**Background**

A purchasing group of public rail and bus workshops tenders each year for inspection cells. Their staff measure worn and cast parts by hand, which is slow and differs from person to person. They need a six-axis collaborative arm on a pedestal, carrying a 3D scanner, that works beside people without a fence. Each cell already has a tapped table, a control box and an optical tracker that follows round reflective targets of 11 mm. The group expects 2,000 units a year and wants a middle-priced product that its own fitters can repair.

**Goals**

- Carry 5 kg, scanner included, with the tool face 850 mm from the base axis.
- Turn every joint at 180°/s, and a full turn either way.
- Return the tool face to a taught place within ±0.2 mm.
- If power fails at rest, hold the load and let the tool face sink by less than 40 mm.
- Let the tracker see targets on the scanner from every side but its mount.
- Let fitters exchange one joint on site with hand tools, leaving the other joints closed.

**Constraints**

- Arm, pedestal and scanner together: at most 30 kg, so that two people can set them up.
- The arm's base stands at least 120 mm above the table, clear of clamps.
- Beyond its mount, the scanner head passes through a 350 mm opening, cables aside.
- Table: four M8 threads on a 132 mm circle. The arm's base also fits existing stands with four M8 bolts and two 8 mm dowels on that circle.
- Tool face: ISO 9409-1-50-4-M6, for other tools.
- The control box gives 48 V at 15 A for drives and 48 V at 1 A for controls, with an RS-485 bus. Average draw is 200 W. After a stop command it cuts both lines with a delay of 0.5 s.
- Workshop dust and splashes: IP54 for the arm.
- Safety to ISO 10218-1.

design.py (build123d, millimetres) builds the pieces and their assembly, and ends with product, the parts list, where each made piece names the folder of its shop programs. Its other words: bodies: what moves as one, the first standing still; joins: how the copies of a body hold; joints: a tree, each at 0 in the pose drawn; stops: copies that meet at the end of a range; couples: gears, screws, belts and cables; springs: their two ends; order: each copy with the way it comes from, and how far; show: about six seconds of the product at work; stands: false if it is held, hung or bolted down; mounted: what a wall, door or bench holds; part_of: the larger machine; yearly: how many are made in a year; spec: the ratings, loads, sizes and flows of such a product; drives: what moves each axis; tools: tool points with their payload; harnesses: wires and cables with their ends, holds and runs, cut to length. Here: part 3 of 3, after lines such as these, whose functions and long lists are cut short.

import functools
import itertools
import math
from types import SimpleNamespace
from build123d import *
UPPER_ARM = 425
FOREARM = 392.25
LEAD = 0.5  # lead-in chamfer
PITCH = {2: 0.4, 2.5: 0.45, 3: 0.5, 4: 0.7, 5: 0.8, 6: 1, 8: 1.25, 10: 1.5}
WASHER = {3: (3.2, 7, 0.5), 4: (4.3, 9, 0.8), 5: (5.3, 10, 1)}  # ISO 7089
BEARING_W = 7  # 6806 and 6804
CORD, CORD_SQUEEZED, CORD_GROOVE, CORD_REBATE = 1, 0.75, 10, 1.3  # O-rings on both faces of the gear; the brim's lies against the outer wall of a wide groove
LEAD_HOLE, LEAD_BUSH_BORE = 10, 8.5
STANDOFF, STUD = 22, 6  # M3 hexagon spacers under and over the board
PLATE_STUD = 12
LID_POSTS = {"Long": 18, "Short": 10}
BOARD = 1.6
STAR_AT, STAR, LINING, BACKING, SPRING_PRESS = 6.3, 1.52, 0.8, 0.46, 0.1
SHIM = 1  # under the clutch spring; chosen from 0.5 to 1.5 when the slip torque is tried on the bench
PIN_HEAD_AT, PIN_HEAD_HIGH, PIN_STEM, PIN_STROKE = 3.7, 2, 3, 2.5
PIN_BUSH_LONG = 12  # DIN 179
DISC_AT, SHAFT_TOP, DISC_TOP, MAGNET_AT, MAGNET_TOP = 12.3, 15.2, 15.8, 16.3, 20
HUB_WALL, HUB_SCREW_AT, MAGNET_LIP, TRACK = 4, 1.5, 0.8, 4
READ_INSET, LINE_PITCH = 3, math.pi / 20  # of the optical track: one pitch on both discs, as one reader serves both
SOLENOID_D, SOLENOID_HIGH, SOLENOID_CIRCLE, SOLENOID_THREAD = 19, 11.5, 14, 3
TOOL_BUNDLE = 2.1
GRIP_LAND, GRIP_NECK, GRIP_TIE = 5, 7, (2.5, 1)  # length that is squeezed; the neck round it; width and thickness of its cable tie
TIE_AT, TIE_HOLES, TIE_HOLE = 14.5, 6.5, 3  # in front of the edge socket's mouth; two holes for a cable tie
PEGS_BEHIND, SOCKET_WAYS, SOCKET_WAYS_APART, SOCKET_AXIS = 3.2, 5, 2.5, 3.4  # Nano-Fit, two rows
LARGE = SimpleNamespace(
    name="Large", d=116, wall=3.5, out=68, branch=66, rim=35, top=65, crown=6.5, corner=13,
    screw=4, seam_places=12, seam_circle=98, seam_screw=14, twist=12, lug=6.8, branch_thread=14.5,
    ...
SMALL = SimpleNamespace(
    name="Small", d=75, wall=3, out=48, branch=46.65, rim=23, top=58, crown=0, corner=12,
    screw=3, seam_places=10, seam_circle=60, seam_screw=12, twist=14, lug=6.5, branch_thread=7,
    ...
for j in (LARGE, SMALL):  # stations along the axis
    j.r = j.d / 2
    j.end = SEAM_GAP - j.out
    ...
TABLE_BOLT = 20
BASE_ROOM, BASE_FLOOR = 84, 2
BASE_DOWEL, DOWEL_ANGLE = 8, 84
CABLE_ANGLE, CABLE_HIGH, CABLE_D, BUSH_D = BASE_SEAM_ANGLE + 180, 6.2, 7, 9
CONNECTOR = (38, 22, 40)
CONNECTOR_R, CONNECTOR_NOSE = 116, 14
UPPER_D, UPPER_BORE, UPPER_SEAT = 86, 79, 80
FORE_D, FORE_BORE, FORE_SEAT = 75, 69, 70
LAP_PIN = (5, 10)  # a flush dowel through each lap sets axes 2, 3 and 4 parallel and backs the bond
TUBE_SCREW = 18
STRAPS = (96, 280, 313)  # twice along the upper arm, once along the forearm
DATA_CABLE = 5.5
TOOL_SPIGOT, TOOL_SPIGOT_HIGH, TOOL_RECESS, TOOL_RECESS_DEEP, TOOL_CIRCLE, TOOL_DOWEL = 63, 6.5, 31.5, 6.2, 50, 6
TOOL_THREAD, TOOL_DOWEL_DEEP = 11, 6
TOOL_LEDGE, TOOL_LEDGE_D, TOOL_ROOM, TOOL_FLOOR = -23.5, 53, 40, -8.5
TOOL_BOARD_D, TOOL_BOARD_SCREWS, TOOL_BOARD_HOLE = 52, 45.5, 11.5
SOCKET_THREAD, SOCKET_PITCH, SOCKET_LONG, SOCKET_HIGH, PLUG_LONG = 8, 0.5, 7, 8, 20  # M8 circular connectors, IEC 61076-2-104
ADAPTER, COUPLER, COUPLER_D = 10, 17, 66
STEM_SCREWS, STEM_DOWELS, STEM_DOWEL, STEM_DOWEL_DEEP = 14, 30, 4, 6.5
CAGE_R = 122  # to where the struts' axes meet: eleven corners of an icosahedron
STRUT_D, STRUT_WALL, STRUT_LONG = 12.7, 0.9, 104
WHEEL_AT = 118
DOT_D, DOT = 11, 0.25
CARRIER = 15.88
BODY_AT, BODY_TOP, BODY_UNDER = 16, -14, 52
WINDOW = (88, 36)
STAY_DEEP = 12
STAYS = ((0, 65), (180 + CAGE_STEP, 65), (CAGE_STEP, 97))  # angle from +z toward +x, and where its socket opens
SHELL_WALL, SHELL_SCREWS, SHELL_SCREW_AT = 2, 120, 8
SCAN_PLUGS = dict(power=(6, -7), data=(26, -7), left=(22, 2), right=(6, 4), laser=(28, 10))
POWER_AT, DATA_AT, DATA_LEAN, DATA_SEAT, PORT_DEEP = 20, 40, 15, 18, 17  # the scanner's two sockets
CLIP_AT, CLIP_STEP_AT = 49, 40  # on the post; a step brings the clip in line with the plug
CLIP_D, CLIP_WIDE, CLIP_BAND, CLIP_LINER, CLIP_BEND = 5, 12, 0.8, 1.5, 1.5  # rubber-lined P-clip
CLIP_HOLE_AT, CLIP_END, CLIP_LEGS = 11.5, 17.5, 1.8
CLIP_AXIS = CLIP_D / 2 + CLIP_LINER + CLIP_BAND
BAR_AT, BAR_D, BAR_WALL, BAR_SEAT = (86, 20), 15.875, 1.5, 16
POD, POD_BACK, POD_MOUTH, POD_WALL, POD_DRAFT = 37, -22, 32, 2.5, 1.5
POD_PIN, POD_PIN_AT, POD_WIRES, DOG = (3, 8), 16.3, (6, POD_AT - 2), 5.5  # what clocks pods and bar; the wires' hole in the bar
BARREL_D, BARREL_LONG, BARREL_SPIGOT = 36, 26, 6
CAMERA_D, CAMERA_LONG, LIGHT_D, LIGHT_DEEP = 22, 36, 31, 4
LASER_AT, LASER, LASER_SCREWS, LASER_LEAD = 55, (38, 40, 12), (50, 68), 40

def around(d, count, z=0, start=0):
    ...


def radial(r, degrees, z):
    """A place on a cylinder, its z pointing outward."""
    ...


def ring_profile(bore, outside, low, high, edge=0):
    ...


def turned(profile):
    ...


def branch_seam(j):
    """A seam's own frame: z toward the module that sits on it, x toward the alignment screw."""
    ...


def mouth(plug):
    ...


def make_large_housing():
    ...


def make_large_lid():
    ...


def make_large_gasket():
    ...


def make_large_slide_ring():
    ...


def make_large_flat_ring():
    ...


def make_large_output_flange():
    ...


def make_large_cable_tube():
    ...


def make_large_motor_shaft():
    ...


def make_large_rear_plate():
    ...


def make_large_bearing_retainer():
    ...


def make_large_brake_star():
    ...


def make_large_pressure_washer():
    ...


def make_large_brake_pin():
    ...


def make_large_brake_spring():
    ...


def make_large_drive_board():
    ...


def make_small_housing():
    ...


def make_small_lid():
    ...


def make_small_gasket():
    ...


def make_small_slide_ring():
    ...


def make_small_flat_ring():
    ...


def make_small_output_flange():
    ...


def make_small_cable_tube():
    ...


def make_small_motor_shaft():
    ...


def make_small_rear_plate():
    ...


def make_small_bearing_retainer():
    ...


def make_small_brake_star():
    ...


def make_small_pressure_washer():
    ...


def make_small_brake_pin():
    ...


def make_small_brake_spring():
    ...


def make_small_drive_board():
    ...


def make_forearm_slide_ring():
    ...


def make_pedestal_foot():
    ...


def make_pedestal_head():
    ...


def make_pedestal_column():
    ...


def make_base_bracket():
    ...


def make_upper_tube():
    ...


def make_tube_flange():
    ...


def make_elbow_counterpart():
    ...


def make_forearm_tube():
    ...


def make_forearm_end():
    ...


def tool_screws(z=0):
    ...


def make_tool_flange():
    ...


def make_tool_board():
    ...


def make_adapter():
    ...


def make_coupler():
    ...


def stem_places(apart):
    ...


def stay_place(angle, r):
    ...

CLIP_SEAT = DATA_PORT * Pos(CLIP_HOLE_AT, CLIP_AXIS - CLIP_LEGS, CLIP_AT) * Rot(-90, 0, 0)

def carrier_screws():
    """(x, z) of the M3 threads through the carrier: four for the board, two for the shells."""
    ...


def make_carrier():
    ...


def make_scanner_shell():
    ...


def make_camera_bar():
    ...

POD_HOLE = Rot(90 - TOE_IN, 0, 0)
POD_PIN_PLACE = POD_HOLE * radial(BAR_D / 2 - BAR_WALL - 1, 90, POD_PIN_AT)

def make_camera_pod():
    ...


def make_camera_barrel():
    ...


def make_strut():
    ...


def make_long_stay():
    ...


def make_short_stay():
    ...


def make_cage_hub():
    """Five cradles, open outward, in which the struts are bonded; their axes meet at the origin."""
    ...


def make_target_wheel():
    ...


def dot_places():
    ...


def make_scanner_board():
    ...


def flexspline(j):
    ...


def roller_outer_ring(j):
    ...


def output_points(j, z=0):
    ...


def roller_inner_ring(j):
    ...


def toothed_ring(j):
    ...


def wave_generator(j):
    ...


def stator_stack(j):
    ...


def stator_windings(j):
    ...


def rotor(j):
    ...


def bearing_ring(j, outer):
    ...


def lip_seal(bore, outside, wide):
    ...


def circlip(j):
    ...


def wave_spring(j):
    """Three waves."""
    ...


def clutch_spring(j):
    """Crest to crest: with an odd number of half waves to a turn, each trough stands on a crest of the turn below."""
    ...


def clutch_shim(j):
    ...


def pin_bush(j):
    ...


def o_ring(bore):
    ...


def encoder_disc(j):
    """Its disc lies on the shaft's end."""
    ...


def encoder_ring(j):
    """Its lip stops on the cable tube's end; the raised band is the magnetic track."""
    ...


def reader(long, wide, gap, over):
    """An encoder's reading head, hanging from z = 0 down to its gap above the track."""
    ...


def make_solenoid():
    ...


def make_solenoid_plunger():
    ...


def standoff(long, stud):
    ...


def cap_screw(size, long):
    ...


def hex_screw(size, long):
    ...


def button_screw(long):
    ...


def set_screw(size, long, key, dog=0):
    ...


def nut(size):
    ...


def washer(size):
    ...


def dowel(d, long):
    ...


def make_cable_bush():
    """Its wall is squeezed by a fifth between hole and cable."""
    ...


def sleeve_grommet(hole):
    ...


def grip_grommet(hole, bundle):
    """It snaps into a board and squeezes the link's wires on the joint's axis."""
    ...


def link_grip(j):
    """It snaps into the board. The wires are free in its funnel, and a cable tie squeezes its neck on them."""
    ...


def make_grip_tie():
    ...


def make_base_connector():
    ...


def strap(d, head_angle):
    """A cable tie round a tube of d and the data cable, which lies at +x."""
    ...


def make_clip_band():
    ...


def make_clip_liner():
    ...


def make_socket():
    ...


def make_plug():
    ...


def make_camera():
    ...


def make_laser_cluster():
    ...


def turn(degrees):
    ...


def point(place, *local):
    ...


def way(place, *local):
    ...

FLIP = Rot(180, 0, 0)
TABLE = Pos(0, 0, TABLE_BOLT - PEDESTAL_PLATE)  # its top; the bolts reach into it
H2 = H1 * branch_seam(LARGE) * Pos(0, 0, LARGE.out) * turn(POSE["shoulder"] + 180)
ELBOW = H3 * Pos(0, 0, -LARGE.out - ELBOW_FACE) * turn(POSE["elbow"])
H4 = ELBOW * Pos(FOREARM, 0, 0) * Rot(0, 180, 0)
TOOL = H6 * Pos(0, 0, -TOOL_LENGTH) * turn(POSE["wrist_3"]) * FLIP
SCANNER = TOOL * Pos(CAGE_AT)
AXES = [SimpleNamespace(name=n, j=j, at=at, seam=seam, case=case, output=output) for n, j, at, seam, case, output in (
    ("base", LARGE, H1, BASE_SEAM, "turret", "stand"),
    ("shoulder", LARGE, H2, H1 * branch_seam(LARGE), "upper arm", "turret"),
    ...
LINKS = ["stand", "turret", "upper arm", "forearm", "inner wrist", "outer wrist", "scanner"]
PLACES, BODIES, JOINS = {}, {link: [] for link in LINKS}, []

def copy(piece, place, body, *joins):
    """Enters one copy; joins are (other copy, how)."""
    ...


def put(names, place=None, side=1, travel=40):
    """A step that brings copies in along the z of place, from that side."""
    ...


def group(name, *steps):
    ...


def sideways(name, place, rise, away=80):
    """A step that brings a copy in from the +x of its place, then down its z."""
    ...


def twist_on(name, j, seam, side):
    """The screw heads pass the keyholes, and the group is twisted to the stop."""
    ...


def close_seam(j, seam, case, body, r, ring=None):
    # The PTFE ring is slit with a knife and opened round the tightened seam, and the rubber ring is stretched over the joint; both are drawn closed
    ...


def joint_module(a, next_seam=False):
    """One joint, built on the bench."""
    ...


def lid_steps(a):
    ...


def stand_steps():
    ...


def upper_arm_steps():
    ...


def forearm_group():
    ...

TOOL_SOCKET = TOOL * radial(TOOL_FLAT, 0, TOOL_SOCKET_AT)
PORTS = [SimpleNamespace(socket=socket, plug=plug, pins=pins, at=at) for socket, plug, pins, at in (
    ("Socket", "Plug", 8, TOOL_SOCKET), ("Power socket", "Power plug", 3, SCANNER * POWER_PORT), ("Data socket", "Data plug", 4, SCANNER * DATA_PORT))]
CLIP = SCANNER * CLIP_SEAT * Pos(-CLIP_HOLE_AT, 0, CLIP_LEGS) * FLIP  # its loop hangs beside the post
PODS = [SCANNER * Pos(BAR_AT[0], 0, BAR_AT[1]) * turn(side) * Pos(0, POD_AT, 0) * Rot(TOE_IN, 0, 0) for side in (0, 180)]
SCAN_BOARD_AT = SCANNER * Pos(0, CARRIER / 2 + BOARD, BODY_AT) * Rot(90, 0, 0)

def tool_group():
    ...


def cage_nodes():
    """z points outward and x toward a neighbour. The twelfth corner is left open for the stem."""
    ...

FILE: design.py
def scanner_steps():
    own = lambda piece, place, *joins: copy(piece, place, "scanner", *joins)
    carrier, across = own("Carrier", SCANNER), SCANNER * Pos(BAR_AT[0], 0, BAR_AT[1]) * Rot(90, 0, 0)
    bar, lock = own("Camera bar", across, (carrier, "glue")), SCANNER * radial(BAR_AT[0] + BAR_D / 2 + 8, 0, BAR_AT[1])
    steps = [put(carrier), put(bar, across, 1, 100), put(own("Set screw", lock), lock)]
    steps += [put(own("Laser cluster", SCANNER * Pos(LASER_AT, 0, BODY_UNDER)), SCANNER),
              put([own("Laser screw", SCANNER * Pos(x, 0, BODY_UNDER + LASER[2] - 4.5)) for x in LASER_SCREWS], SCANNER),
              *[put(own(port.socket, port.at), port.at, 1, 140) for port in PORTS[1:]],
              put(own("Scanner board", SCAN_BOARD_AT), SCAN_BOARD_AT, -1),
              put([own("Scanner screw", SCAN_BOARD_AT * Pos(x, z - BODY_AT) * FLIP) for x, z in carrier_screws()[:4]], SCAN_BOARD_AT, -1)]
    for side in (0, 180):
        place = SCANNER * turn(side) * Pos(0, -CARRIER / 2, BODY_AT) * Rot(90, 0, 0)
        steps += [put(own("Scanner shell", place), place), put([own("Scanner screw", place * Pos(x, z - BODY_AT, SHELL_WALL)) for x, z in carrier_screws()[4:]], place)]
    coupler = TOOL * Pos(0, 0, ADAPTER)
    steps += [put([own("Stem dowel", SCANNER * place * Pos(0, 0, -6), (carrier, "press")) for place in stem_places(STEM_DOWELS)], TOOL, -1),
              put(own("Coupler", coupler), TOOL, -1), put([own("Stem screw", coupler * Pos(p) * FLIP) for p in around(STEM_SCREWS, 2, 6.2)], TOOL, -1)]
    stays = {}
    for node, piece, (angle, mouth) in zip((0, 6, 1), ("Long stay", "Long stay", "Short stay"), STAYS):
        place = SCANNER * stay_place(angle, mouth - STAY_DEEP)
        stays[node] = [(own(piece, place, (carrier, "glue")), "glue")]
        steps.append(put(stays[node][0][0], place))
    nodes = [SCANNER * node * Pos(0, 0, CAGE_R) for node in cage_nodes()]
    hubs = [own("Cage hub", node, *stays.get(k, [])) for k, node in enumerate(nodes)]
    steps += [put(hub, node) for hub, node in zip(hubs, nodes)]  # a jig holds the hubs while the struts are bonded
    for m, n in itertools.combinations(range(len(nodes)), 2):
        a, b = nodes[m].position, nodes[n].position
        if (b - a).length < 1.1 * CAGE_R:
            place = Plane(origin=(a + b) / 2, x_dir=(a + b) / 2 - SCANNER.position, z_dir=b - a).location
            steps.append(put(own("Strut", place * Pos(0, 0, -STRUT_LONG / 2), (hubs[m], "glue"), (hubs[n], "glue")), place * Rot(0, 90, 0)))
    for place in PODS:
        pod, front = own("Camera pod", place, (bar, "glue")), place * Pos(0, 0, POD_MOUTH)
        barrel = own("Camera barrel", front, (pod, "glue"))
        steps += [put(pod, place * POD_HOLE, -1, 80), put(own("Pod dowel", place * POD_PIN_PLACE, (pod, "press")), place * POD_PIN_PLACE, 1, 30), put(barrel, place, 1, 100),
                  put([own("Camera", front, (barrel, "glue")), own("Ring light", front, (barrel, "glue"))], place, 1, 100)]  # turned level by its live image, then calibrated
    for hub, node in zip(hubs, nodes):
        place = node * Pos(0, 0, WHEEL_AT - CAGE_R)
        wheel = own("Target wheel", place, (hub, "glue"))
        dots = [put(own("Reflective dot", place * dot, (wheel, "glue")), place * dot, 1, 5) for dot in dot_places()]
        steps += [group(wheel.lower(), put(wheel), *dots), put("@" + wheel.lower(), node)]
    adapter = own("Adapter", TOOL)
    dowel_pin = own("Tool dowel", TOOL * Pos(-TOOL_CIRCLE / 2, 0, 0.5 - TOOL_DOWEL_DEEP), (adapter, "press"))  # it enters tool flange and coupler
    return [group("adapter", put(adapter), put(dowel_pin, TOOL, -1)), put("@adapter", TOOL),
            group("scanner", *steps), put("@scanner", TOOL),
            *[sideways(own("Tool screw", coupler * Pos(p)), coupler * turn(math.copysign(90, p[1])), 38, 22) for p in tool_screws(COUPLER - 6.2)],
            *[put(own(port.plug, port.at), port.at, 1, 10) for port in PORTS],
            put([own("Cable clip", CLIP), own("Cable clip liner", CLIP)], CLIP, -1, 15),
            *[put(own(piece, SCANNER * CLIP_SEAT * Pos(0, 0, CLIP_LEGS + z)), CLIP, -1, 15) for piece, z in (("Washer M5", 0), ("Clip screw", WASHER[5][2]))]]


STRAP_NAMES = ("Lower strap", "Upper strap", "Forearm strap")
# z along the tube, x toward the data cable
STRAP_PLACES = [H2 * Rot(0, 90, 0) * Pos(0, 0, STRAPS[0]) * turn(35), H2 * Rot(0, 90, 0) * Pos(0, 0, STRAPS[1]) * turn(-50), ELBOW * Rot(0, 90, 0) * Pos(0, 0, STRAPS[2]) * turn(45)]
WRIST_SEAM = H4 * branch_seam(SMALL)


def mount(a, name, side, r):
    return [twist_on(name, a.j, a.seam, side), *close_seam(a.j, a.seam, a.case, a.output, r)]


ORDER = [
    *stand_steps(),
    joint_module(AXES[0], True), *mount(AXES[0], "base", 1, LARGE.r),
    joint_module(AXES[1]), *mount(AXES[1], "shoulder", 1, LARGE.spot),
    *upper_arm_steps(),
    forearm_group(), *mount(AXES[2], "forearm", -1, LARGE.r),
    joint_module(AXES[3], True), twist_on("wrist 1", SMALL, WRIST_SEAM, -1), *close_seam(SMALL, WRIST_SEAM, "forearm", "forearm", SMALL.spot, "Forearm slide ring"),
    joint_module(AXES[4], True), *mount(AXES[3], "wrist 2", -1, SMALL.spot),
    joint_module(AXES[5], True), *mount(AXES[4], "wrist 3", -1, SMALL.spot),
    tool_group(), *mount(AXES[5], "tool flange", -1, SMALL.r),
    *[step for a in AXES for step in lid_steps(a)],
    *scanner_steps(),
    *[{"put": [copy(piece, place, body, (tube, "tie"))], "in_place": "tied"} for piece, place, (body, tube) in
      zip(STRAP_NAMES, STRAP_PLACES, [("upper arm", "Upper tube-1")] * 2 + [("forearm", "Forearm tube-1")])],
]

# ================================================================ wiring
# +48V, 15 A (200 W on average): from the control box's breaker and braking absorber through the base connector, then from board to board through
#   every hollow joint, on three wires and contacts a pole as far as wrist 3. It feeds only the bridges and the tool board. A large joint takes 12.2 A at rated torque
#   and full speed, a wrist 2.5 A at its limit; the controller shares the 15 A among the axes. Behind each wrist board the thinner links have fuses of 6.3 and 1 A.
# RUN, 48 V, 1 A, on a contactor and fuse of its own: brake coils (pulled in one after another), and each board's 10 V and 3.3 V for gate drivers and logic.
#   The stop buttons make a stop of category 1 (IEC 60204-1): both lines stay on while the motors brake to rest, and after 0.5 s the safety relay's delayed contacts
#   open the contactors, so the pins rise into stars that stand. No motor can feed RUN, so this follows whatever the firmware does.
#   Only a lost supply drops the pins at speed: the lobes lie far enough apart for a pin to rise across the whole star, and its hardened bush takes the blow.
# RS-485: a twisted pair inside each link, screened in the robot cable. Screen and earth core end on the stud in the base.
# Motors: the joint's own three-phase bridge, 12 A (large) or 3 A (small) at the torque limit, through its motor leads.
# Brake solenoid and both encoder readers: soldered to that board.
# 24 V, 0.6 A: made on the tool board; with output 0 as trigger it reaches the scanner board through the tool cable.
# 5 V, 0.8 A: made on the scanner board for both cameras and the lasers. Their USB link and the tracker's SYNC pulse pass the data cable, outside the arm.
FEED_AMPS, WRIST_AMPS, TOOL_AMPS = 15, 2.5, 0.4
LINK_PINS = "+48V +48V +48V - BUS_A GND GND GND RUN BUS_B"
WRIST_OUTLET_PINS = "ONWARD ONWARD ONWARD TOOL BUS_A GND GND GND RUN BUS_B"
TOOL_LINK_PINS = "+48V GND BUS_A BUS_B"
TOOL_NETS = (("AI2", "white"), ("AI3", "brown"), ("DI1", "green"), ("DI0", "yellow"), ("+24V", "grey"), ("DO1", "pink"), ("DO0", "blue"), ("GND", "red"))
M8_PIN_CIRCLE = 3.4
POWER_NETS = {"1": ("+24V", "brown", 0.3), "3": ("GND", "blue", 0.3), "4": ("TRIGGER", "black", 0.01)}  # IEC 61076-2-104: an M8 of three poles has no pin 2
LENGTHS = {  # free lengths
    "robot cable": 140, "jacket": 34, "earth": 40, "base": 165, "shoulder": 195, "elbow": 430, "forearm": 165, "upper arm": 135, "upper tube": 168, "wrist": 158, "tool": 110,
    "Large loop": 33, "Small loop": 19, "last loop": 19, "tool loop": 20, "tied": 6.5,
    **{a.name + " motor": 65 if a.j is LARGE else 55 for a in AXES},
    "tool socket": 60, "tool cable": 190, "scanner power": 45, "scanner data": 40, "lasers": 50, "left camera": 195, "right camera": 210,
}


def points(place, *local):
    return [point(place, *p) for p in local]


def socket_of(board, ref, **more):
    return {"board": board, "ref": ref, "fitted_in_place": True, **more}


def end_on(name, by, place, **more):
    return {"on": name, "by": by, "at": point(place, 0, 0, 0), "out": way(place, 0, 0, 1), "row": way(place, 0, 1, 0), **more}


def harness(name, after, first, second, through, wires, cover=None):
    """Loose wires from one end to another; wires are (net, pin, pin, size and colour, amps)."""
    run = ["a", LENGTHS.get(name, 0), *through, "b"]
    return {"name": name, "after": after, "ends": {"a": first, "b": second}, "runs": [{"via": run, "cover": cover} if cover else run],
            "wires": [[net, f"a.{m}", f"b.{n}", kind, amps] for net, m, n, kind, amps in wires]}


def link_wires(amps, gauge=22, feed="+48V", first=LINK_PINS, second=LINK_PINS):
    """One wire for each pin that a net has at both ends."""
    pins = lambda table, net: [k for k, name in enumerate(table.split(), 1) if name == net]
    wires = []
    for start, end, size, colour, load in ((feed, "+48V", gauge, "red", amps), ("GND", "GND", gauge, "black", amps), ("RUN", "RUN", max(gauge, 22), "orange", 1),
                                           ("BUS_A", "BUS_A", 26, "twisted pair white", 0.05), ("BUS_B", "BUS_B", 26, "twisted pair blue", 0.05)):
        pairs = list(zip(pins(first, start), pins(second, end)))
        wires += [(end if start == end else f"{start}>{end}", m, n, f"AWG{size} PTFE flex {colour}", round(load / len(pairs), 2)) for m, n in pairs]
    return wires


def twisted(*via):
    return {"via": list(via), "cover": "twisted"}


def gripped(grommet, place, middle=BOARD / 2):
    return {"by": grommet, "at": point(place, 0, 0, middle), "along": way(place, 0, 0, 1)}


def centre_grip(a):
    return gripped(a.grip, a.at * Pos(0, 0, a.j.board), BOARD / 2 if a is AXES[-1] else a.j.neck - GRIP_LAND / 2)


def edge_tie(a):
    place = a.at * mouth(a.j.edge_plug)
    return {"tie": a.board, "at": point(place, TIE_AT, 0, a.j.board + BOARD + SOCKET_AXIS), "along": way(place, 1, 0, 0)}


def centre_loop(a, end):
    """From the centre socket up and over into the grip. It never moves."""
    j, (x, y, _) = a.j, a.j.centre_plug
    long, high = ("last loop", 8.5) if a is AXES[-1] else (j.name + " loop", j.neck + 5.5)
    return [end, LENGTHS[long], point(a.at, x / 5, y / 5, j.board + high), "grip"]


def down_the_tube(a):
    return points(a.at, (0, 0, a.j.board - 12), (0, 0, a.j.face + 12))


def up_to_the_edge(a):
    """From the branch through the window, past the flats of plate and board."""
    j, (x, y, _) = a.j, a.j.edge_plug
    return points(a.at, (j.r - 2, 0, j.sleeve - 8), (j.flat + 6, 0, j.plate), (j.flat + 4, y / 2, j.board - 5), (j.flat + 1.5, y - 2.5, j.board + 4))


def motor_leads(a):
    j, large = a.j, a.j is LARGE
    at, (x, y, facing) = a.at * turn(j.lead_angle), j.motor_plug
    lead = end_on(a.windings, "lead", at * Pos(j.lead_r - 2, 0, j.rear - 1), pitch=2.1 if large else 1.3)
    through = [*points(at, (j.lead_r, 0, j.plate + 2), (j.lead_r + 4, 0, j.board)), point(a.at * Pos(x, y) * turn(facing), *((17, -7) if large else (6, 4)), j.board + 7)]
    wires = [(net, k, k, f"AWG{16 if large else 22} PTFE {colour}", 12 if large else 3) for k, (net, colour) in enumerate(zip("UVW", ("yellow", "green", "blue")), 1)]
    return harness(a.name + " motor", a.posts[0], lead, socket_of(a.board, "J3"), through, wires, "sleeve")


def base_harness():
    a, bush, hood = AXES[0], PLACES["Cable bush"][0], PLACES["Base connector"][0] * Pos(0, 0, CONNECTOR_NOSE + CONNECTOR[2])
    wires, along, tag = link_wires(FEED_AMPS), way(bush, 0, 0, -1), PLACES["Earth stud"][0] * Pos(0, 0, BASE_FLOOR) * turn(CABLE_ANGLE - 60)
    cores = [[net, str(m), str(n), kind.split()[-1] + ("" if "AWG22" in kind else " 0.14 mm2"), amps] for net, m, n, kind, amps in wires]
    return {"name": "robot cable", "after": "Base connector-1",
            "ends": {"box": end_on("Base connector-1", "mould", hood), "strip": {"by": "strip", "at": point(bush, 0, 0, -36), "along": along},
                     "b": socket_of(a.board, "J1", keyed="label", after="@base"),
                     "earth": {"on": "Earth stud-1", "by": "ring M4", "at": point(tag, 0, 0, 0), "out": way(tag, 1, 0, 0), "row": [0, 0, 1]}},
            "holds": {"bush": {"by": "Cable bush-1", "at": point(bush, 0, 0, -2), "along": along}, "grip": {**centre_grip(a), "after": "@base"}},
            "runs": [["box", LENGTHS["robot cable"], point(bush, 12, 0, 34), "bush", LENGTHS["jacket"], "strip"], ["strip", LENGTHS["earth"], "earth"],
                     ["strip", LENGTHS["base"], *down_the_tube(a)[::-1], "grip"], centre_loop(a, "b")],
            "cables": [{"kind": "8x0.34 + 2x0.14 PTFE screened white cable", "d": CABLE_D, "from": "box", "to": "strip", "cores": [*cores, ["PE", "4", "4", "green-yellow", 0]]}],
            "wires": [*([net, f"strip.{m}", f"b.{n}", kind, amps] for net, m, n, kind, amps in wires), ["PE", "strip.4", "earth.1", "AWG22 PTFE flex green-yellow"]]}


def glued(tube, place):
    return {"by": "glue", "on": tube, "at": point(place, 0, 0, 0), "along": way(place, 1, 0, 0)}


def link(name, after, first, second, holds, runs, wires):
    return {**harness(name, after, first, second, [], wires), "holds": holds, "runs": runs}


def arm_links():
    """Each is held on both sides of its joint, so that no twist or pull reaches a crimp."""
    # In a joint the wires lie loose, side by side. A whole turn on the stretch along the axis alone, 122 long (in a wrist 94),
    # is 2950 (3840) degrees a metre: AWG22 bears 2990, and a wrist's AWG26 3950.
    base, shoulder, elbow, *wrists = AXES
    centre, edge = (lambda a: socket_of(a.board, "J1", keyed="label")), (lambda a: socket_of(a.board, "J2", keyed="label"))
    onward = lambda count: link_wires(count * WRIST_AMPS + TOOL_AMPS, 26, "ONWARD", WRIST_OUTLET_PINS)
    tied = ["tie", LENGTHS["tied"], "b"]
    links = [link(a.name, after, centre(a), edge(b), {"grip": centre_grip(a), "tie": edge_tie(b)},
                  [centre_loop(a, "a"), ["grip", LENGTHS[long], *down_the_tube(a), *up_to_the_edge(b), "tie"], tied], wires)
             for a, b, after, long, wires in ((shoulder, base, "@shoulder", "shoulder", link_wires(FEED_AMPS)), (wrists[0], wrists[1], "@wrist 2", "wrist", onward(2)),
                                              (wrists[1], wrists[2], "@wrist 3", "wrist", onward(1)))]
    dabs = {name: glued("Upper tube-1", H2 * Pos(x, 0, UPPER_BORE / 2 - 2.4)) for name, x in (("low", 130), ("high", UPPER_ARM - 130))}
    upper = link("upper arm", "@upper tube", edge(shoulder), edge(elbow), {**dabs, "first": edge_tie(shoulder), "tie": {**edge_tie(elbow), "after": "@elbow"}},
                 [["a", LENGTHS["tied"], "first"], twisted("first", LENGTHS["upper arm"], *up_to_the_edge(shoulder)[:0:-1], "low", LENGTHS["upper tube"], "high",
                                                           LENGTHS["upper arm"], *up_to_the_edge(elbow)[1:], "tie"), tied], link_wires(FEED_AMPS, 20))
    fore = link("elbow", "@forearm", centre(elbow), edge(wrists[0]),
                {"grip": centre_grip(elbow), "far": glued("Forearm tube-1", ELBOW * Pos(FOREARM - 130, 0, 2.4 - FORE_BORE / 2)), "tie": {**edge_tie(wrists[0]), "after": "@wrist 1"}},
                [centre_loop(elbow, "a"), ["grip", LENGTHS["elbow"], *down_the_tube(elbow), *points(ELBOW, (8, 0, 15), (45, 0, -5)), "far"],
                 twisted("far", LENGTHS["forearm"], point(H4, 75, 0, 0), *up_to_the_edge(wrists[0]), "tie"), tied], link_wires(3 * WRIST_AMPS + TOOL_AMPS))
    last = link("wrist 3", "Tool board grip-1", {**centre(wrists[2]), "after": "@tool flange"}, socket_of("Tool board-1", "J1", fitted_in_place=False, after="Tool board-1"),
                {"grip": {**centre_grip(wrists[2]), "after": "@tool flange"}, "tool": gripped("Tool board grip-1", TOOL * Pos(0, 0, TOOL_LEDGE - BOARD))},
                [centre_loop(wrists[2], "a"), ["grip", LENGTHS["tool"], "tool"], ["tool", LENGTHS["tool loop"], point(TOOL, -2, 0, TOOL_LEDGE + 6), "b"]],
                link_wires(TOOL_AMPS, 26, "TOOL", WRIST_OUTLET_PINS, TOOL_LINK_PINS))
    return [*links, upper, fore, last]


def plug(k):
    port = PORTS[k]
    return end_on(port.socket + "-1", f"M8 {port.pins}", port.at * Pos(0, 0, PLUG_LONG), drawn=port.plug + "-1")

def scanner_harnesses():
    inside = lambda k: end_on(PORTS[k].socket + "-1", "lead", PORTS[k].at * Pos(0, 0, -1) * FLIP, pitch=0.9)
    board = lambda name: socket_of("Scanner board-1", f"J{list(SCAN_PLUGS).index(name) + 1}", keyed="label")
    over = lambda name, x, y: points(SCAN_BOARD_AT, (x, y, 14), (SCAN_PLUGS[name][0] + 5, SCAN_PLUGS[name][1], 17))
    thin = lambda *rows: [(net, k, k, f"AWG28 PTFE {colour}", amps) for k, (net, colour, amps) in enumerate(rows, 1)]
    ring = {str(k + 1): point(TOOL_SOCKET, *p) for k, p in enumerate([*around(M8_PIN_CIRCLE, 7, -1), (0, 0, -1)])}
    poles = {pin: point(PORTS[1].at, *p) for pin, p in zip("143", around(M8_PIN_CIRCLE, 4, -1, 90))}
    power = [(net, pin, k, f"AWG28 PTFE {colour}", amps) for k, (pin, (net, colour, amps)) in enumerate(POWER_NETS.items(), 1)]
    slack = points(TOOL, (19, 0, -16), (11, 4, -12), (4, 0, -11), (9, -7, -12), (17, -5, -16))  # to plug it before the board is seated
    found = [harness("tool socket", "Socket-1", {**inside(0), "pins": ring}, socket_of("Tool board-1", "J2"), slack, thin(*[(net, colour, 0.6 if net in ("+24V", "GND") else 0.05) for net, colour in TOOL_NETS])),
             harness("scanner power", "Scanner board-1", {**inside(1), "pins": poles}, board("power"), over("power", POWER_AT, -14), power),
             harness("scanner data", "Scanner board-1", inside(2), board("data"), over("data", DATA_AT - 4, -14), thin(("SYNC", "yellow", 0.01), ("USB_N", "white", 0.02), ("USB_P", "green", 0.02), ("GND", "black", 0.02)), "twisted"),
             harness("lasers", "Scanner board-1", end_on("Laser cluster-1", "lead", SCANNER * Pos(LASER_LEAD, 0, BODY_UNDER) * FLIP, pitch=0.9), board("laser"), over("laser", LASER_LEAD, 13),
                     thin(("+5V", "red", 0.2), ("LASER", "black", 0.2)))]
    for k, (name, side) in enumerate((("left", 1), ("right", -1))):
        back = end_on(f"Camera-{k + 1}", "JST SH 5", PODS[k] * Pos(0, 0, POD_MOUTH + BARREL_LONG - 1 - CAMERA_LONG) * FLIP, fitted_in_place=True, keyed="label")
        x, z = BAR_AT
        through = [*points(SCANNER, (x, POD_WIRES[1] * side, z + 7), (x, 72 * side, z - 1), (x + 2, 9 * side, z), (x - 9, 0, z + 1.3 * side), (WINDOW[0] / 2, 0, z + 1.3 * side)), *over(name, 34, 2 + 2 * side)]
        found.append(harness(name + " camera", "Scanner board-1", back, board(name), through,
                             thin(("+5V", "red", 0.3), (name.upper() + "_N", "white", 0.02), (name.upper() + "_P", "green", 0.02), ("GND", "black", 0.3), ("FIRE", "yellow", 0.01)), "twisted"))
    found.append({"name": "tool cable", "after": "Power plug-1", "ends": {"a": plug(0), "b": plug(1)},
                  "runs": [["a", LENGTHS.get("tool cable", 0), *points(TOOL, (76, 0, -11), (92, 0, 20), (86, -3, 65), (54, 0, 108)), "b"]],
                  "cables": [{"kind": "3x0.14 cable", "d": 3.6, "from": "a", "to": "b", "cores": [["+24V", "5", "1", "brown", 0.3], ["GND", "8", "3", "blue", 0.3], ["DO0>TRIGGER", "7", "4", "black", 0.01]]}]})
    return found


def data_cable():
    """Strapped along the back of the arm, with a loop behind the elbow and one behind the wrist; a clip on the scanner keeps pull and twist from the plug"""
    # The wrist loop serves wrist 1 from -90 to 60, wrist 2 from -60 to 90 and wrist 3 a turn either way, counted from this pose: it bends on 33 or more.
    # While the scanner is fitted, the controller's joint limits are set to these angles.
    straps = {f"s{k}": {"by": piece + "-1", "at": point(place, d / 2 + DATA_CABLE / 2 + 0.1, 0, 0), "along": way(place, 0, 0, 1)}
              for k, (piece, place, d) in enumerate(zip(STRAP_NAMES, STRAP_PLACES, (UPPER_D, UPPER_D, FORE_D)))}
    clip = {"by": "Cable clip liner-1", "at": point(CLIP, 0, 0, CLIP_AXIS), "along": way(CLIP, 0, 1, 0)}
    foot = ["a", 385, *points(TABLE, (-108, -36, 45), (-104, -42, 88), (-60, -62, 168), (-22, -64, 245), (30, -76, 304)), "s0"]
    tube = ["s0", 200, point(STRAP_PLACES[0] * turn(-42), 48, 0, 92), "s1"]
    elbow = ["s1", 690, *points(TABLE, (108, -8, 565), (85, 90, 590), (35, 140, 640), (0, 115, 715), (20, 60, 765), (60, 70, 770), (95, 130, 735)), point(STRAP_PLACES[2], 42, 0, -70), "s2"]
    wrist = ["s2", 890, point(STRAP_PLACES[2], 43, 0, 55), *points(TABLE, (250, 385, 760), (270, 470, 785), (330, 520, 795), (405, 490, 765), (430, 415, 710)),
             *points(TOOL, (50, -34, -30), (95, -10, -26), (104, -5, 12), (93, 0, 65)), "clip", CLIP_AT - PLUG_LONG, "b"]
    return {"name": "data cable", "ends": {"a": {"by": "open", "at": point(TABLE, -104, -30, 4), "out": [-0.15, 0, 1]}, "b": plug(2)}, "holds": {**straps, "clip": clip},
            "runs": [foot, tube, elbow, wrist],
            "cables": [{"kind": "black USB robot cable with a sync core", "d": DATA_CABLE, "from": "a", "to": "b", "amps": 0.05}]}


HARNESSES = [base_harness(), *map(motor_leads, AXES), *arm_links(), *scanner_harnesses(), data_cable()]

# ================================================================ pieces, joints and drives
GREY, BLUE, STAND_GREY, BLACK = "#8b8884 paint", "#a9d0e6 plastic", "#6d7270 paint", "#161616 paint"
AL = "aluminium 6061-T6"
RATIO = 101  # flexspline held, toothed ring out


def made(name, material, finish, **more):
    return {name: {"folder": name.lower().replace(" ", "_"), "material": material, "finish": finish, **more}}


def bought(what, material, finish, grams, **more):
    return {"bought": what, "material": material, "finish": finish, "grams": grams, **more}


def thread(male, d, start, end, pitch=None):
    return {"male": male, "d": d, "pitch": pitch or PITCH[d], "from": list(start), "to": list(end)}


def spacer(long, stud, grams):
    threads = [thread(True, 3, (0, 0, 0), (0, 0, -stud)), thread(False, 3, (0, 0, long), (0, 0, long - 7))]
    return bought(f"hexagon spacer M3 x {long} with a stud of {stud}, thread 7 deep, brass", "brass", "brass", grams, threads=threads)


def grip(hole, bundle):
    return bought(f"slit strain relief grommet for a {bundle} mm cable, hole {hole}, panel {BOARD}", "rubber", "black rubber", hole / 25)


def connector(port, rating):
    kind, top = f"M8, {port.pins} pins", (0, 0, SOCKET_HIGH)
    return {port.socket: bought(f"circular connector {kind}, panel, front mount, with leads, {rating}", "nickel-plated brass", "steel", 5,
                                threads=[thread(True, 8, (0, 0, 0), (0, 0, -SOCKET_LONG), SOCKET_PITCH), thread(True, 8, (0, 0, 2), top, 1)]),
            port.plug: bought(f"circular cable plug {kind}, straight, moulded, {rating}", "plastic", "black plastic", 6, threads=[thread(False, 8, (0, 0, 2.5), top, 1)])}


def joint_pieces(j, rated, torque, amps, preload, gear_grams, motor_grams, bearing, bearing_grams):
    gear = f"strain wave reducer, high-torque hat type with crossed roller bearing, size {j.gear}, 100 to 1, {rated} N m"
    motor = f"frameless torque motor {j.stator} x {j.stack}, bore {j.rotor_bore}, {torque} N m, {amps} A, 48 V, 3100 rpm"
    ball = f"thin section ball bearing {bearing} 2RZ, {j.journal} x {j.bearing} x {BEARING_W}, sealed"
    low = j.hub + j.spline_w
    threads = [thread(False, j.screw, p, (*p[:2], low + 2 * j.screw)) for p in output_points(j, low)]
    hub = lambda bore, rim, z: [thread(False, 2, (bore / 2, 0, z + HUB_SCREW_AT), (rim, 0, z + HUB_SCREW_AT))]
    units = {
        "flexspline": bought(gear, "alloy steel", "bright steel", gear_grams[0]),
        "roller outer ring": bought(gear, "bearing steel", "grey steel", gear_grams[1]),
        "roller inner ring": bought(gear, "bearing steel", "bright steel", gear_grams[2], threads=threads),
        "toothed ring": bought(gear, "alloy steel", "grey steel", gear_grams[3]),
        "wave generator": bought(gear, "bearing steel", "bright steel", gear_grams[4]),
        "stator": bought(motor, "laminated silicon steel", "steel", motor_grams[0]),
        "windings": bought(motor, "copper, potted", "copper", motor_grams[1]),
        "rotor": bought(motor, "steel, neodymium magnets", "grey steel", motor_grams[2]),
        "bearing outer": bought(ball, "bearing steel", "bright steel", bearing_grams[0]),
        "bearing inner": bought(ball, "bearing steel", "bright steel", bearing_grams[1]),
        "shaft seal": bought("rotary shaft seal {} x {} x {}, type G, nbr".format(*j.seal), "rubber NBR", "black rubber", 1.2),
        "nose seal": bought("rotary shaft seal {} x {} x {}, type G, nbr".format(*j.nose_seal), "rubber NBR", "black rubber", 1),
        "circlip": bought(f"shaft circlip DIN 471 {j.journal} x {j.clip[1]}", "spring steel", "blackened steel", j.journal / 10, flexible=True),
        "friction washer": bought(f"torque limiter friction lining {j.journal} x {j.lining} x {LINING}, aramid, dry, friction 0.3 to 0.5", "friction lining", "#5b4a3a plastic", j.journal / 40),
        "clutch spring": bought("crest-to-crest wave spring {1} x {0} x {2}, {3} turns of 3.5 waves, ".format(*j.clutch)
                                + f"free height {j.clutch_high + j.clutch_force / j.clutch_rate:.1f}, {j.clutch_rate} N/mm, {j.clutch_force} N as fitted",
                                "spring steel", "bright steel", round((j.clutch[1] ** 2 - j.clutch[0] ** 2) * j.clutch[2] * j.clutch[3] / 160, 1), flexible=True),
        "clutch shim": bought(f"shim ring {j.journal} x {j.clutch[1]} x {SHIM}, steel, from a set in steps of 0.1", "steel", "bright steel", round((j.clutch[1] ** 2 - j.journal ** 2) * SHIM / 160, 1)),
        "pin bush": bought(f"hardened drill bush DIN 179, {j.pin} x {j.pin_bush} x {PIN_BUSH_LONG}", "hardened steel", "bright steel", round((j.pin_bush ** 2 - j.pin ** 2) * PIN_BUSH_LONG / 160, 1)),
        "encoder disc": bought(f"reflective optical encoder disc {j.disc} on set screw hub, bore {j.journal}, {math.tau * j.read_r / LINE_PITCH:.0f} lines and index", "aluminium", "chrome", j.disc / 12,
                               threads=hub(j.journal, j.shaft_flats / 2 + HUB_WALL, DISC_AT)),
        "encoder ring": bought(f"magnetic encoder ring {j.magnet} on set screw hub, bore {j.ring_seat}, absolute 18 bit", "steel, bonded ferrite", "blackened steel", j.magnet / 2.5,
                               threads=hub(j.ring_seat, j.magnet / 2, MAGNET_AT)),
        "wave spring": bought("wave spring washer for bearings, {1} x {0} x {2}, {3} N at a height of {4}".format(*j.wave, preload, j.wave_high), "spring steel", "bright steel", j.journal / 20, flexible=True),
        "brim O-ring": {"bought": f"ORING {j.brim_ring}x{CORD}"},
        "pilot O-ring": {"bought": f"ORING {j.pilot_ring}x{CORD}"},
        "link grip": bought(f"slit strain relief sleeve for a {j.bundle} mm cable, hole {j.board_hole}, panel {BOARD}, {j.neck} high", "rubber", "black rubber", j.board_hole / 20),
        "gear screw": {"bought": f"ISO4762 M{j.screw}x{j.gear_screw}"},
        "flange screw": {"bought": f"ISO4762 M{j.screw}x{j.out_screw}"},
    }
    return {
        **made(f"{j.name} housing", "aluminium A380", GREY),
        **made(f"{j.name} lid", "PC-ABS", BLUE),
        **made(f"{j.name} gasket", "foam", "black rubber"),
        **made(f"{j.name} slide ring", "PTFE", "#dcdcd8 plastic", flexible=True),
        **made(f"{j.name} flat ring", "rubber NBR", "black rubber"),
        **made(f"{j.name} output flange", "aluminium 7075-T6", "aluminium"),
        **made(f"{j.name} cable tube", "aluminium 6061-T6", "aluminium"),
        **made(f"{j.name} motor shaft", "alloy steel 42CrMo4", "steel"),
        **made(f"{j.name} rear plate", "aluminium 6061-T6", "aluminium"),
        **made(f"{j.name} bearing retainer", "spring steel", "blackened steel"),
        **made(f"{j.name} brake star", "spring steel", "blackened steel"),
        **made(f"{j.name} pressure washer", "spring steel", "blackened steel"),
        **made(f"{j.name} brake pin", "alloy steel 42CrMo4", "steel"),
        **made(f"{j.name} brake spring", "spring steel", "steel"),
        **made(f"{j.name} drive board", "FR4", "green plastic"),
        **{f"{j.name} {name}": unit for name, unit in units.items()},
    }


# The brake's spring pushes with 1.1 N raised and 2.2 N released. For 50 ms the coil gets the full 48 V (40 W, 790 ampere-turns): 4.9 N on the 10 armature
# across the open 2.5 gap, 3 N when hot. It is then held at 15% duty (0.9 W), with over 4 N across the shut gap.
SOLENOID_OHMS, HOLD_DUTY = 58, 0.15
SOLENOID = f"low-profile push solenoid 12 V, 2.5 W, {SOLENOID_OHMS} ohm, {SOLENOID_D} x {SOLENOID_HIGH}, stroke {PIN_STROKE}, 3 N pulsed at 5% duty, for board mounting"
CAMERA = "USB camera module 5 V, 22 across, global shutter with trigger input, with lens, filter and ring light"
P_CLIP = f"P-clip {CLIP_D} mm, band {CLIP_WIDE} wide, rubber-lined steel, M5"
PIECES = {
    **joint_pieces(LARGE, 87, 2, 12, 75, (130, 400, 380, 190, 170), (290, 165, 176), 6806, (16, 10)),
    **joint_pieces(SMALL, 10, 0.37, 3, 64, (40, 150, 110, 40, 35), (69, 43, 43), 6804, (11, 7)),
    **made("Forearm slide ring", "PTFE", "#dcdcd8 plastic", flexible=True),
    **made("Pedestal foot", "mild steel S235", STAND_GREY),
    **made("Pedestal column", "mild steel S235", STAND_GREY),
    **made("Pedestal head", "mild steel S235", STAND_GREY),
    **made("Base bracket", AL, "aluminium"),
    **made("Upper tube", AL, "aluminium"),
    **made("Tube flange", AL, "aluminium"),
    **made("Elbow counterpart", "aluminium A380", GREY),
    **made("Forearm tube", AL, "aluminium"),
    **made("Forearm end", AL, "aluminium"),
    **made("Tool flange", AL, "aluminium"),
    **made("Tool board", "FR4", "green plastic"),
    **made("Adapter", AL, "aluminium"),
    **made("Coupler", AL, BLACK),
    **made("Carrier", AL, "#77787a paint"),
    **made("Scanner shell", "PC-ABS", "#262626 plastic"),
    **made("Scanner board", "FR4", "green plastic"),
    **made("Camera bar", AL, BLACK),
    **made("Camera pod", "aluminium A380", "#a8a6a2 paint"),
    **made("Camera barrel", AL, "aluminium"),
    **made("Strut", AL, BLACK),
    **made("Long stay", AL, BLACK),
    **made("Short stay", AL, BLACK),
    **made("Cage hub", "aluminium A380", BLACK),
    **made("Target wheel", "PA6-GF30", "#161616 plastic"),
    "Solenoid": bought(SOLENOID, "steel, copper", "zinc steel", 17, threads=[thread(False, 2, p, (*p[:2], SOLENOID_THREAD)) for p in around(SOLENOID_CIRCLE, 2, 0, 90)]),
    "Solenoid plunger": bought(SOLENOID, "nickel-plated steel", "steel", 4),
    "Optical reader": bought(f"reflective optical encoder reader for a line pitch of {LINE_PITCH:.3f} mm, 3.3 V, quadrature and index", "epoxy", "black plastic", 0.2),
    "Magnetic reader": bought("magnetic encoder reader, 3.3 V, absolute 18 bit, SPI", "epoxy", "black plastic", 0.1),
    "Standoff": spacer(STANDOFF, PLATE_STUD, 4.7),
    **{f"{post} lid post": spacer(long, STUD, long / 5) for post, long in LID_POSTS.items()},
    "Lead bush": bought("sleeve grommet, bore 8.5, for a hole of 10", "rubber", "black rubber", 0.3),
    "Mouth bush": bought("sleeve grommet, bore 17.5, for a hole of 19", "rubber", "black rubber", 0.5),
    "Tool link grip": grip(SMALL.board_hole, TOOL_BUNDLE),
    "Tool board grip": grip(TOOL_BOARD_HOLE, TOOL_BUNDLE),
    "Set screw": bought("dog point set screw M8 x 10, DIN 915", "steel", "blackened steel", 2.5, threads=[thread(True, 8, (0, 0, 0), (0, 0, -8))]),
    "Cable bush": bought("strain relief bush for 7 mm cable, hole 9", "rubber", "black rubber", 1),
    "Base connector": bought("robot cable connector with hood and surface-mounted base, 10 poles with earth and screen, 250 V, 10 A a pole", "plastic", "#eeeadf plastic", 45),
    **connector(PORTS[0], "30 V, 1.5 A"),
    **connector(PORTS[1], "60 V, 3 A"),
    **connector(PORTS[2], "screened, 30 V, 3 A"),
    "Cable clip": bought(P_CLIP, "zinc steel", "zinc steel", 4.2),
    "Cable clip liner": bought(P_CLIP, "rubber", "black rubber", 0.6, flexible=True),
    "Grip tie": bought(f"cable tie {GRIP_TIE[0]} x 100, heat-stabilised nylon, 80 N", "nylon", "black plastic", 0.1, flexible=True),
    "Camera": bought(CAMERA, "aluminium, glass", "#3a2352 plastic", 32),
    "Ring light": bought(CAMERA, "plastic", "#8fa4cf plastic", 3),
    "Laser cluster": bought("laser line projector cluster, three diodes with drivers, 5 V, class 2M", "aluminium, glass", "#3a3a3a paint", 45),
    "Reflective dot": bought("self-adhesive retroreflective target, 11 mm", "PET", "#f2eeee plastic", 0.03),
    "Lower strap": bought("cable tie 9 x 500, nylon, 780 N", "nylon", "black plastic", 5, flexible=True),
    "Upper strap": bought("cable tie 9 x 450, nylon, 780 N", "nylon", "black plastic", 5, flexible=True),
    "Forearm strap": bought("cable tie 9 x 400, nylon, 780 N", "nylon", "black plastic", 5, flexible=True),
    **{name: {"bought": standard} for name, standard in {
        "Washer M4": "ISO7089 M4", "Washer M3": "ISO7089 M3", "Seam screw M4": f"ISO4017 M4x{LARGE.seam_screw}", "Seam screw M3": "ISO4017 M3x12", "Tube screw": f"ISO4017 M4x{TUBE_SCREW}",
        "Washer M5": "ISO7089 M5", "Clip screw": "ISO4762 M5x12", "Base bolt": "ISO4762 M8x30", "Base nut": "ISO4032 M8", "Base dowel": "ISO2338 8x16",
        "Tool dowel": "ISO2338 6x20", "Tool screw": "ISO4762 M6x30", "Stem screw": "ISO4762 M6x20", "Tool board screw": "ISO4762 M2.5x6",
        "Retainer screw": "ISO4762 M2.5x6", "Laser screw": "ISO4762 M3x12", "Hub screw": "ISO4026 M2x4", "Solenoid screw": "ISO4762 M2x4", "Earth stud": "STUD M4x10", "Earth nut": "ISO4032 M4",
        "Lap dowel": "ISO2338 5x10", "Stem dowel": "ISO2338 4x12", "Pod dowel": "ISO2338 3x8"}.items()},
    "Button screw": {"bought": "ISO7380 M3x6", "finish": "stainless steel"},
    "Scanner screw": {"bought": "ISO7380 M3x8", "finish": "stainless steel"},
    "Table bolt": {"bought": "ISO4762 M8x20", "hosted": True},
}

# At the joint, N m: the gears' largest average torque, and the controller's limit, which the motors give: 2 and 0.37 x 101 x 0.75.
# The brakes slip at 1.95 and 0.37 N m on the motor shaft (two linings, friction 0.4). A forced joint also has to overcome the gear's loss (x 101 / 0.75): 262 and 49.
# The clutch springs are pressed in by 5 mm, so the stack's tolerance (0.4 tight to 0.5 loose) changes their force by a tenth at most. With that and friction 0.3 to 0.5
# the joints slip at 177 to 354 and 33 to 66, before the shim trims it: above the controller's limit, and under the gears' momentary limits of 369 and 70.
TORQUE = {"Large": (140, 150), "Small": (14, 28)}
JOINTS, COUPLES, DRIVES, STOPS, SPRINGS = [], [], [], [], []
for k, a in enumerate(AXES):
    line = {"at": point(a.at, 0, 0, a.j.seat - a.j.gear_ring / 2), "axis": way(a.at, 0, 0, 1)}
    brake = a.name + " brake"
    JOINTS += [{"name": a.name, "type": "hinge", "on": LINKS[k], "moves": LINKS[k + 1], **line, "range": [-360, 360]},
               {"name": a.name + " rotor", "type": "hinge", "on": a.case, "moves": a.name + " rotor", **line},
               {"name": brake, "type": "slide", "on": a.case, "moves": brake + " pin", "at": point(a.pin_at, 0, 0, 0), "axis": line["axis"], "range": [0, PIN_STROKE]}]
    COUPLES.append({"follows": a.name + " rotor", "drive": a.name, "ratio": RATIO if a.case == LINKS[k] else -RATIO, "between": [a.cam, a.flexspline if a.case != LINKS[k] else a.toothed], "unit": True})
    DRIVES += [{"joint": a.name, "by": [a.stator, a.rotor], "rated": TORQUE[a.j.name][0], "peak": TORQUE[a.j.name][1], "speed": 180, "brake": True},
               {"joint": brake, "by": [a.solenoid, a.plunger], "rated": 3, "peak": 4, "speed": 150}]
    STOPS += [{"joint": brake, "at": end, "between": [a.plunger, a.solenoid]} for end in (0, PIN_STROKE)]
    SPRINGS.append({"copy": a.spring, "from": [a.case, point(a.pin_at, 0, 0, 0)], "to": [brake + " pin", point(a.pin_at, 0, 0, PIN_HEAD_AT)]})


def placed(piece, shape):
    return [place * shape for place in PLACES[piece]]


if __name__ == "__main__":
    assembly = Compound(children=[
        *placed("Large housing", make_large_housing()),  # Large housing
        *placed("Large lid", make_large_lid()),  # Large lid
        *placed("Large gasket", make_large_gasket()),  # Large gasket
        *placed("Large slide ring", make_large_slide_ring()),  # Large slide ring
        *placed("Large flat ring", make_large_flat_ring()),  # Large flat ring
        *placed("Large output flange", make_large_output_flange()),  # Large output flange
        *placed("Large cable tube", make_large_cable_tube()),  # Large cable tube
        *placed("Large motor shaft", make_large_motor_shaft()),  # Large motor shaft
        *placed("Large rear plate", make_large_rear_plate()),  # Large rear plate
        *placed("Large bearing retainer", make_large_bearing_retainer()),  # Large bearing retainer
        *placed("Large brake star", make_large_brake_star()),  # Large brake star
        *placed("Large drive board", make_large_drive_board()),  # Large drive board
        *placed("Small housing", make_small_housing()),  # Small housing
        *placed("Small lid", make_small_lid()),  # Small lid
        *placed("Small gasket", make_small_gasket()),  # Small gasket
        *placed("Small slide ring", make_small_slide_ring()),  # Small slide ring
        *placed("Small flat ring", make_small_flat_ring()),  # Small flat ring
        *placed("Small output flange", make_small_output_flange()),  # Small output flange
        *placed("Small cable tube", make_small_cable_tube()),  # Small cable tube
        *placed("Small motor shaft", make_small_motor_shaft()),  # Small motor shaft
        *placed("Small rear plate", make_small_rear_plate()),  # Small rear plate
        *placed("Small bearing retainer", make_small_bearing_retainer()),  # Small bearing retainer
        *placed("Small brake star", make_small_brake_star()),  # Small brake star
        *placed("Small drive board", make_small_drive_board()),  # Small drive board
        *placed("Large pressure washer", make_large_pressure_washer()),  # Large pressure washer
        *placed("Large brake pin", make_large_brake_pin()),  # Large brake pin
        *placed("Large brake spring", make_large_brake_spring()),  # Large brake spring
        *placed("Small pressure washer", make_small_pressure_washer()),  # Small pressure washer
        *placed("Small brake pin", make_small_brake_pin()),  # Small brake pin
        *placed("Small brake spring", make_small_brake_spring()),  # Small brake spring
        *placed("Forearm slide ring", make_forearm_slide_ring()),  # Forearm slide ring
        *placed("Pedestal foot", make_pedestal_foot()),  # Pedestal foot
        *placed("Pedestal column", make_pedestal_column()),  # Pedestal column
        *placed("Pedestal head", make_pedestal_head()),  # Pedestal head
        *placed("Base bracket", make_base_bracket()),  # Base bracket
        *placed("Upper tube", make_upper_tube()),  # Upper tube
        *placed("Tube flange", make_tube_flange()),  # Tube flange
        *placed("Elbow counterpart", make_elbow_counterpart()),  # Elbow counterpart
        *placed("Forearm tube", make_forearm_tube()),  # Forearm tube
        *placed("Forearm end", make_forearm_end()),  # Forearm end
        *placed("Tool flange", make_tool_flange()),  # Tool flange
        *placed("Tool board", make_tool_board()),  # Tool board
        *placed("Adapter", make_adapter()),  # Adapter
        *placed("Coupler", make_coupler()),  # Coupler
        *placed("Carrier", make_carrier()),  # Carrier
        *placed("Scanner shell", make_scanner_shell()),  # Scanner shell
        *placed("Scanner board", make_scanner_board()),  # Scanner board
        *placed("Camera bar", make_camera_bar()),  # Camera bar
        *placed("Camera pod", make_camera_pod()),  # Camera pod
        *placed("Camera barrel", make_camera_barrel()),  # Camera barrel
        *placed("Strut", make_strut()),  # Strut
        *placed("Long stay", make_long_stay()),  # Long stay
        *placed("Short stay", make_short_stay()),  # Short stay
        *placed("Cage hub", make_cage_hub()),  # Cage hub
        *placed("Target wheel", make_target_wheel()),  # Target wheel
        *placed("Solenoid", make_solenoid()),  # Solenoid
        *placed("Solenoid plunger", make_solenoid_plunger()),  # Solenoid plunger
        *placed("Retainer screw", cap_screw(2.5, 6)),  # Retainer screw
        *placed("Grip tie", make_grip_tie()),  # Grip tie
        *placed("Set screw", set_screw(8, 10, 4, dog=2)),  # Set screw
        *placed("Hub screw", set_screw(2, HUB_WALL, 0.9)),  # Hub screw
        *placed("Solenoid screw", cap_screw(2, 4)),  # Solenoid screw
        *placed("Earth stud", turned([(0, 0), (2, 0), (2, 10, LEAD), (0, 10)])),  # Earth stud
        *placed("Earth nut", nut(4)),  # Earth nut
        *placed("Base nut", nut(8)),  # Base nut
        *placed("Cable bush", make_cable_bush()),  # Cable bush
        *placed("Lead bush", sleeve_grommet(LEAD_HOLE)),  # Lead bush
        *placed("Mouth bush", sleeve_grommet(LARGE.tube_bore)),  # Mouth bush
        *placed("Tool link grip", grip_grommet(SMALL.board_hole, TOOL_BUNDLE)),  # Tool link grip
        *placed("Tool board grip", grip_grommet(TOOL_BOARD_HOLE, TOOL_BUNDLE)),  # Tool board grip
        *placed("Base connector", make_base_connector()),  # Base connector
        *placed("Socket", make_socket()),  # Socket
        *placed("Plug", make_plug()),  # Plug
        *placed("Power socket", make_socket()),  # Power socket
        *placed("Power plug", make_plug()),  # Power plug
        *placed("Data socket", make_socket()),  # Data socket
        *placed("Data plug", make_plug()),  # Data plug
        *placed("Cable clip", make_clip_band()),  # Cable clip
        *placed("Cable clip liner", make_clip_liner()),  # Cable clip liner
        *placed("Clip screw", cap_screw(5, 12)),  # Clip screw
        *placed("Washer M5", washer(5)),  # Washer M5
        *placed("Camera", make_camera()),  # Camera
        *placed("Laser cluster", make_laser_cluster()),  # Laser cluster
        *placed("Large flexspline", flexspline(LARGE)),  # Large flexspline
        *placed("Large roller outer ring", roller_outer_ring(LARGE)),  # Large roller outer ring
        *placed("Large roller inner ring", roller_inner_ring(LARGE)),  # Large roller inner ring
        *placed("Large toothed ring", toothed_ring(LARGE)),  # Large toothed ring
        *placed("Large wave generator", wave_generator(LARGE)),  # Large wave generator
        *placed("Large stator", stator_stack(LARGE)),  # Large stator
        *placed("Large windings", stator_windings(LARGE)),  # Large windings
        *placed("Large rotor", rotor(LARGE)),  # Large rotor
        *placed("Large bearing outer", bearing_ring(LARGE, True)),  # Large bearing outer
        *placed("Large bearing inner", bearing_ring(LARGE, False)),  # Large bearing inner
        *placed("Large shaft seal", lip_seal(*LARGE.seal)),  # Large shaft seal
        *placed("Large nose seal", lip_seal(*LARGE.nose_seal)),  # Large nose seal
        *placed("Large circlip", circlip(LARGE)),  # Large circlip
        *placed("Large friction washer", turned(ring_profile(LARGE.journal + 0.2, LARGE.lining, 0, LINING))),  # Large friction washer
        *placed("Large clutch spring", clutch_spring(LARGE)),  # Large clutch spring
        *placed("Large clutch shim", clutch_shim(LARGE)),  # Large clutch shim
        *placed("Large encoder disc", encoder_disc(LARGE)),  # Large encoder disc
        *placed("Large encoder ring", encoder_ring(LARGE)),  # Large encoder ring
        *placed("Large wave spring", wave_spring(LARGE)),  # Large wave spring
        *placed("Large pin bush", pin_bush(LARGE)),  # Large pin bush
        *placed("Large brim O-ring", o_ring(LARGE.brim_ring)),  # Large brim O-ring
        *placed("Large pilot O-ring", o_ring(LARGE.pilot_ring)),  # Large pilot O-ring
        *placed("Large link grip", link_grip(LARGE)),  # Large link grip
        *placed("Large gear screw", cap_screw(LARGE.screw, LARGE.gear_screw)),  # Large gear screw
        *placed("Large flange screw", cap_screw(LARGE.screw, LARGE.out_screw)),  # Large flange screw
        *placed("Small flexspline", flexspline(SMALL)),  # Small flexspline
        *placed("Small roller outer ring", roller_outer_ring(SMALL)),  # Small roller outer ring
        *placed("Small roller inner ring", roller_inner_ring(SMALL)),  # Small roller inner ring
        *placed("Small toothed ring", toothed_ring(SMALL)),  # Small toothed ring
        *placed("Small wave generator", wave_generator(SMALL)),  # Small wave generator
        *placed("Small stator", stator_stack(SMALL)),  # Small stator
        *placed("Small windings", stator_windings(SMALL)),  # Small windings
        *placed("Small rotor", rotor(SMALL)),  # Small rotor
        *placed("Small bearing outer", bearing_ring(SMALL, True)),  # Small bearing outer
        *placed("Small bearing inner", bearing_ring(SMALL, False)),  # Small bearing inner
        *placed("Small shaft seal", lip_seal(*SMALL.seal)),  # Small shaft seal
        *placed("Small nose seal", lip_seal(*SMALL.nose_seal)),  # Small nose seal
        *placed("Small circlip", circlip(SMALL)),  # Small circlip
        *placed("Small friction washer", turned(ring_profile(SMALL.journal + 0.2, SMALL.lining, 0, LINING))),  # Small friction washer
        *placed("Small clutch spring", clutch_spring(SMALL)),  # Small clutch spring
        *placed("Small clutch shim", clutch_shim(SMALL)),  # Small clutch shim
        *placed("Small encoder disc", encoder_disc(SMALL)),  # Small encoder disc
        *placed("Small encoder ring", encoder_ring(SMALL)),  # Small encoder ring
        *placed("Small wave spring", wave_spring(SMALL)),  # Small wave spring
        *placed("Small pin bush", pin_bush(SMALL)),  # Small pin bush
        *placed("Small brim O-ring", o_ring(SMALL.brim_ring)),  # Small brim O-ring
        *placed("Small pilot O-ring", o_ring(SMALL.pilot_ring)),  # Small pilot O-ring
        *placed("Small link grip", link_grip(SMALL)),  # Small link grip
        *placed("Small gear screw", cap_screw(SMALL.screw, SMALL.gear_screw)),  # Small gear screw
        *placed("Small flange screw", cap_screw(SMALL.screw, SMALL.out_screw)),  # Small flange screw
        *placed("Optical reader", reader(6, 4, 1, DISC_TOP)),  # Optical reader
        *placed("Magnetic reader", reader(TRACK - 0.5, 6, 0.5, MAGNET_TOP)),  # Magnetic reader
        *placed("Standoff", standoff(STANDOFF, PLATE_STUD)),  # Standoff
        *placed("Long lid post", standoff(LID_POSTS["Long"], STUD)),  # Long lid post
        *placed("Short lid post", standoff(LID_POSTS["Short"], STUD)),  # Short lid post
        *placed("Ring light", turned(ring_profile(CAMERA_D, LIGHT_D - 0.2, BARREL_LONG - LIGHT_DEEP, BARREL_LONG - 0.5, 0.3))),  # Ring light
        *placed("Reflective dot", turned([(0, 0), (DOT_D / 2, 0), (DOT_D / 2, DOT), (0, DOT)])),  # Reflective dot
        *placed("Lower strap", strap(UPPER_D, 150)),  # Lower strap
        *placed("Upper strap", strap(UPPER_D, 235)),  # Upper strap
        *placed("Forearm strap", strap(FORE_D, 285)),  # Forearm strap
        *placed("Washer M4", washer(4)),  # Washer M4
        *placed("Washer M3", washer(3)),  # Washer M3
        *placed("Seam screw M4", hex_screw(4, LARGE.seam_screw)),  # Seam screw M4
        *placed("Seam screw M3", hex_screw(3, SMALL.seam_screw)),  # Seam screw M3
        *placed("Tube screw", hex_screw(4, TUBE_SCREW)),  # Tube screw
        *placed("Button screw", button_screw(6)),  # Button screw
        *placed("Scanner screw", button_screw(8)),  # Scanner screw
        *placed("Table bolt", cap_screw(8, TABLE_BOLT)),  # Table bolt
        *placed("Base bolt", cap_screw(8, 30)),  # Base bolt
        *placed("Base dowel", dowel(BASE_DOWEL, 16)),  # Base dowel
        *placed("Tool dowel", dowel(TOOL_DOWEL, 20)),  # Tool dowel
        *placed("Lap dowel", dowel(*LAP_PIN)),  # Lap dowel
        *placed("Stem dowel", dowel(STEM_DOWEL, 12)),  # Stem dowel
        *placed("Pod dowel", dowel(*POD_PIN)),  # Pod dowel
        *placed("Tool screw", cap_screw(6, 30)),  # Tool screw
        *placed("Stem screw", cap_screw(6, 20)),  # Stem screw
        *placed("Tool board screw", cap_screw(2.5, 6)),  # Tool board screw
        *placed("Laser screw", cap_screw(3, 12)),  # Laser screw
    ])

product = {
    "name": "Six-axis collaborative arm with 3D scanner",
    "yearly": 2000,
    "pieces": PIECES,
    "bodies": BODIES,
    "joins": JOINS,
    "joints": JOINTS,
    "couples": COUPLES,
    "drives": DRIVES,
    "stops": STOPS,
    "springs": SPRINGS,
    "tools": [{"on": "Tool flange-1", "at": point(TOOL, 0, 0, 0), "payload_kg": 5}],
    "harnesses": HARNESSES,
    "order": ORDER,
    "show": [
        {"move": {"base": -25, "shoulder": -10, "elbow": 10, "wrist 1": 15, "wrist 2": -20, "wrist 3": 120}, "seconds": 1.3},
        {"move": {"base": 10, "shoulder": -15, "elbow": 18, "wrist 1": -15, "wrist 2": 20, "wrist 3": 240}, "seconds": 1.4},
        {"move": {"base": -10, "shoulder": 8, "elbow": -10, "wrist 1": 0, "wrist 2": 0, "wrist 3": 360}, "seconds": 1.3},
        {"move": {"base": 0, "shoulder": 0, "elbow": 0, "wrist 1": 0, "wrist 2": 0, "wrist 3": 0}, "seconds": 3.2},
    ],
    "stands": False,
    "mounted": ["Pedestal foot-1", "Base connector-1", *(f"Table bolt-{k + 1}" for k in range(4))],
    "part_of": "inspection cell with a tapped table",
    # The arm's 18.4 kg, with an estimate of 3.5 kg for the pedestal and 1.9 kg for the scanner and its adapter.
    # IP54 is the arm's alone: the scanner has no seals
    "spec": {"grams": 23800, "volts": 48, "watts": 200, "ip": 54, "mates": [["Tool flange-1", "PCD 50"], ["Base bracket-1", "PCD 132"]]},
}
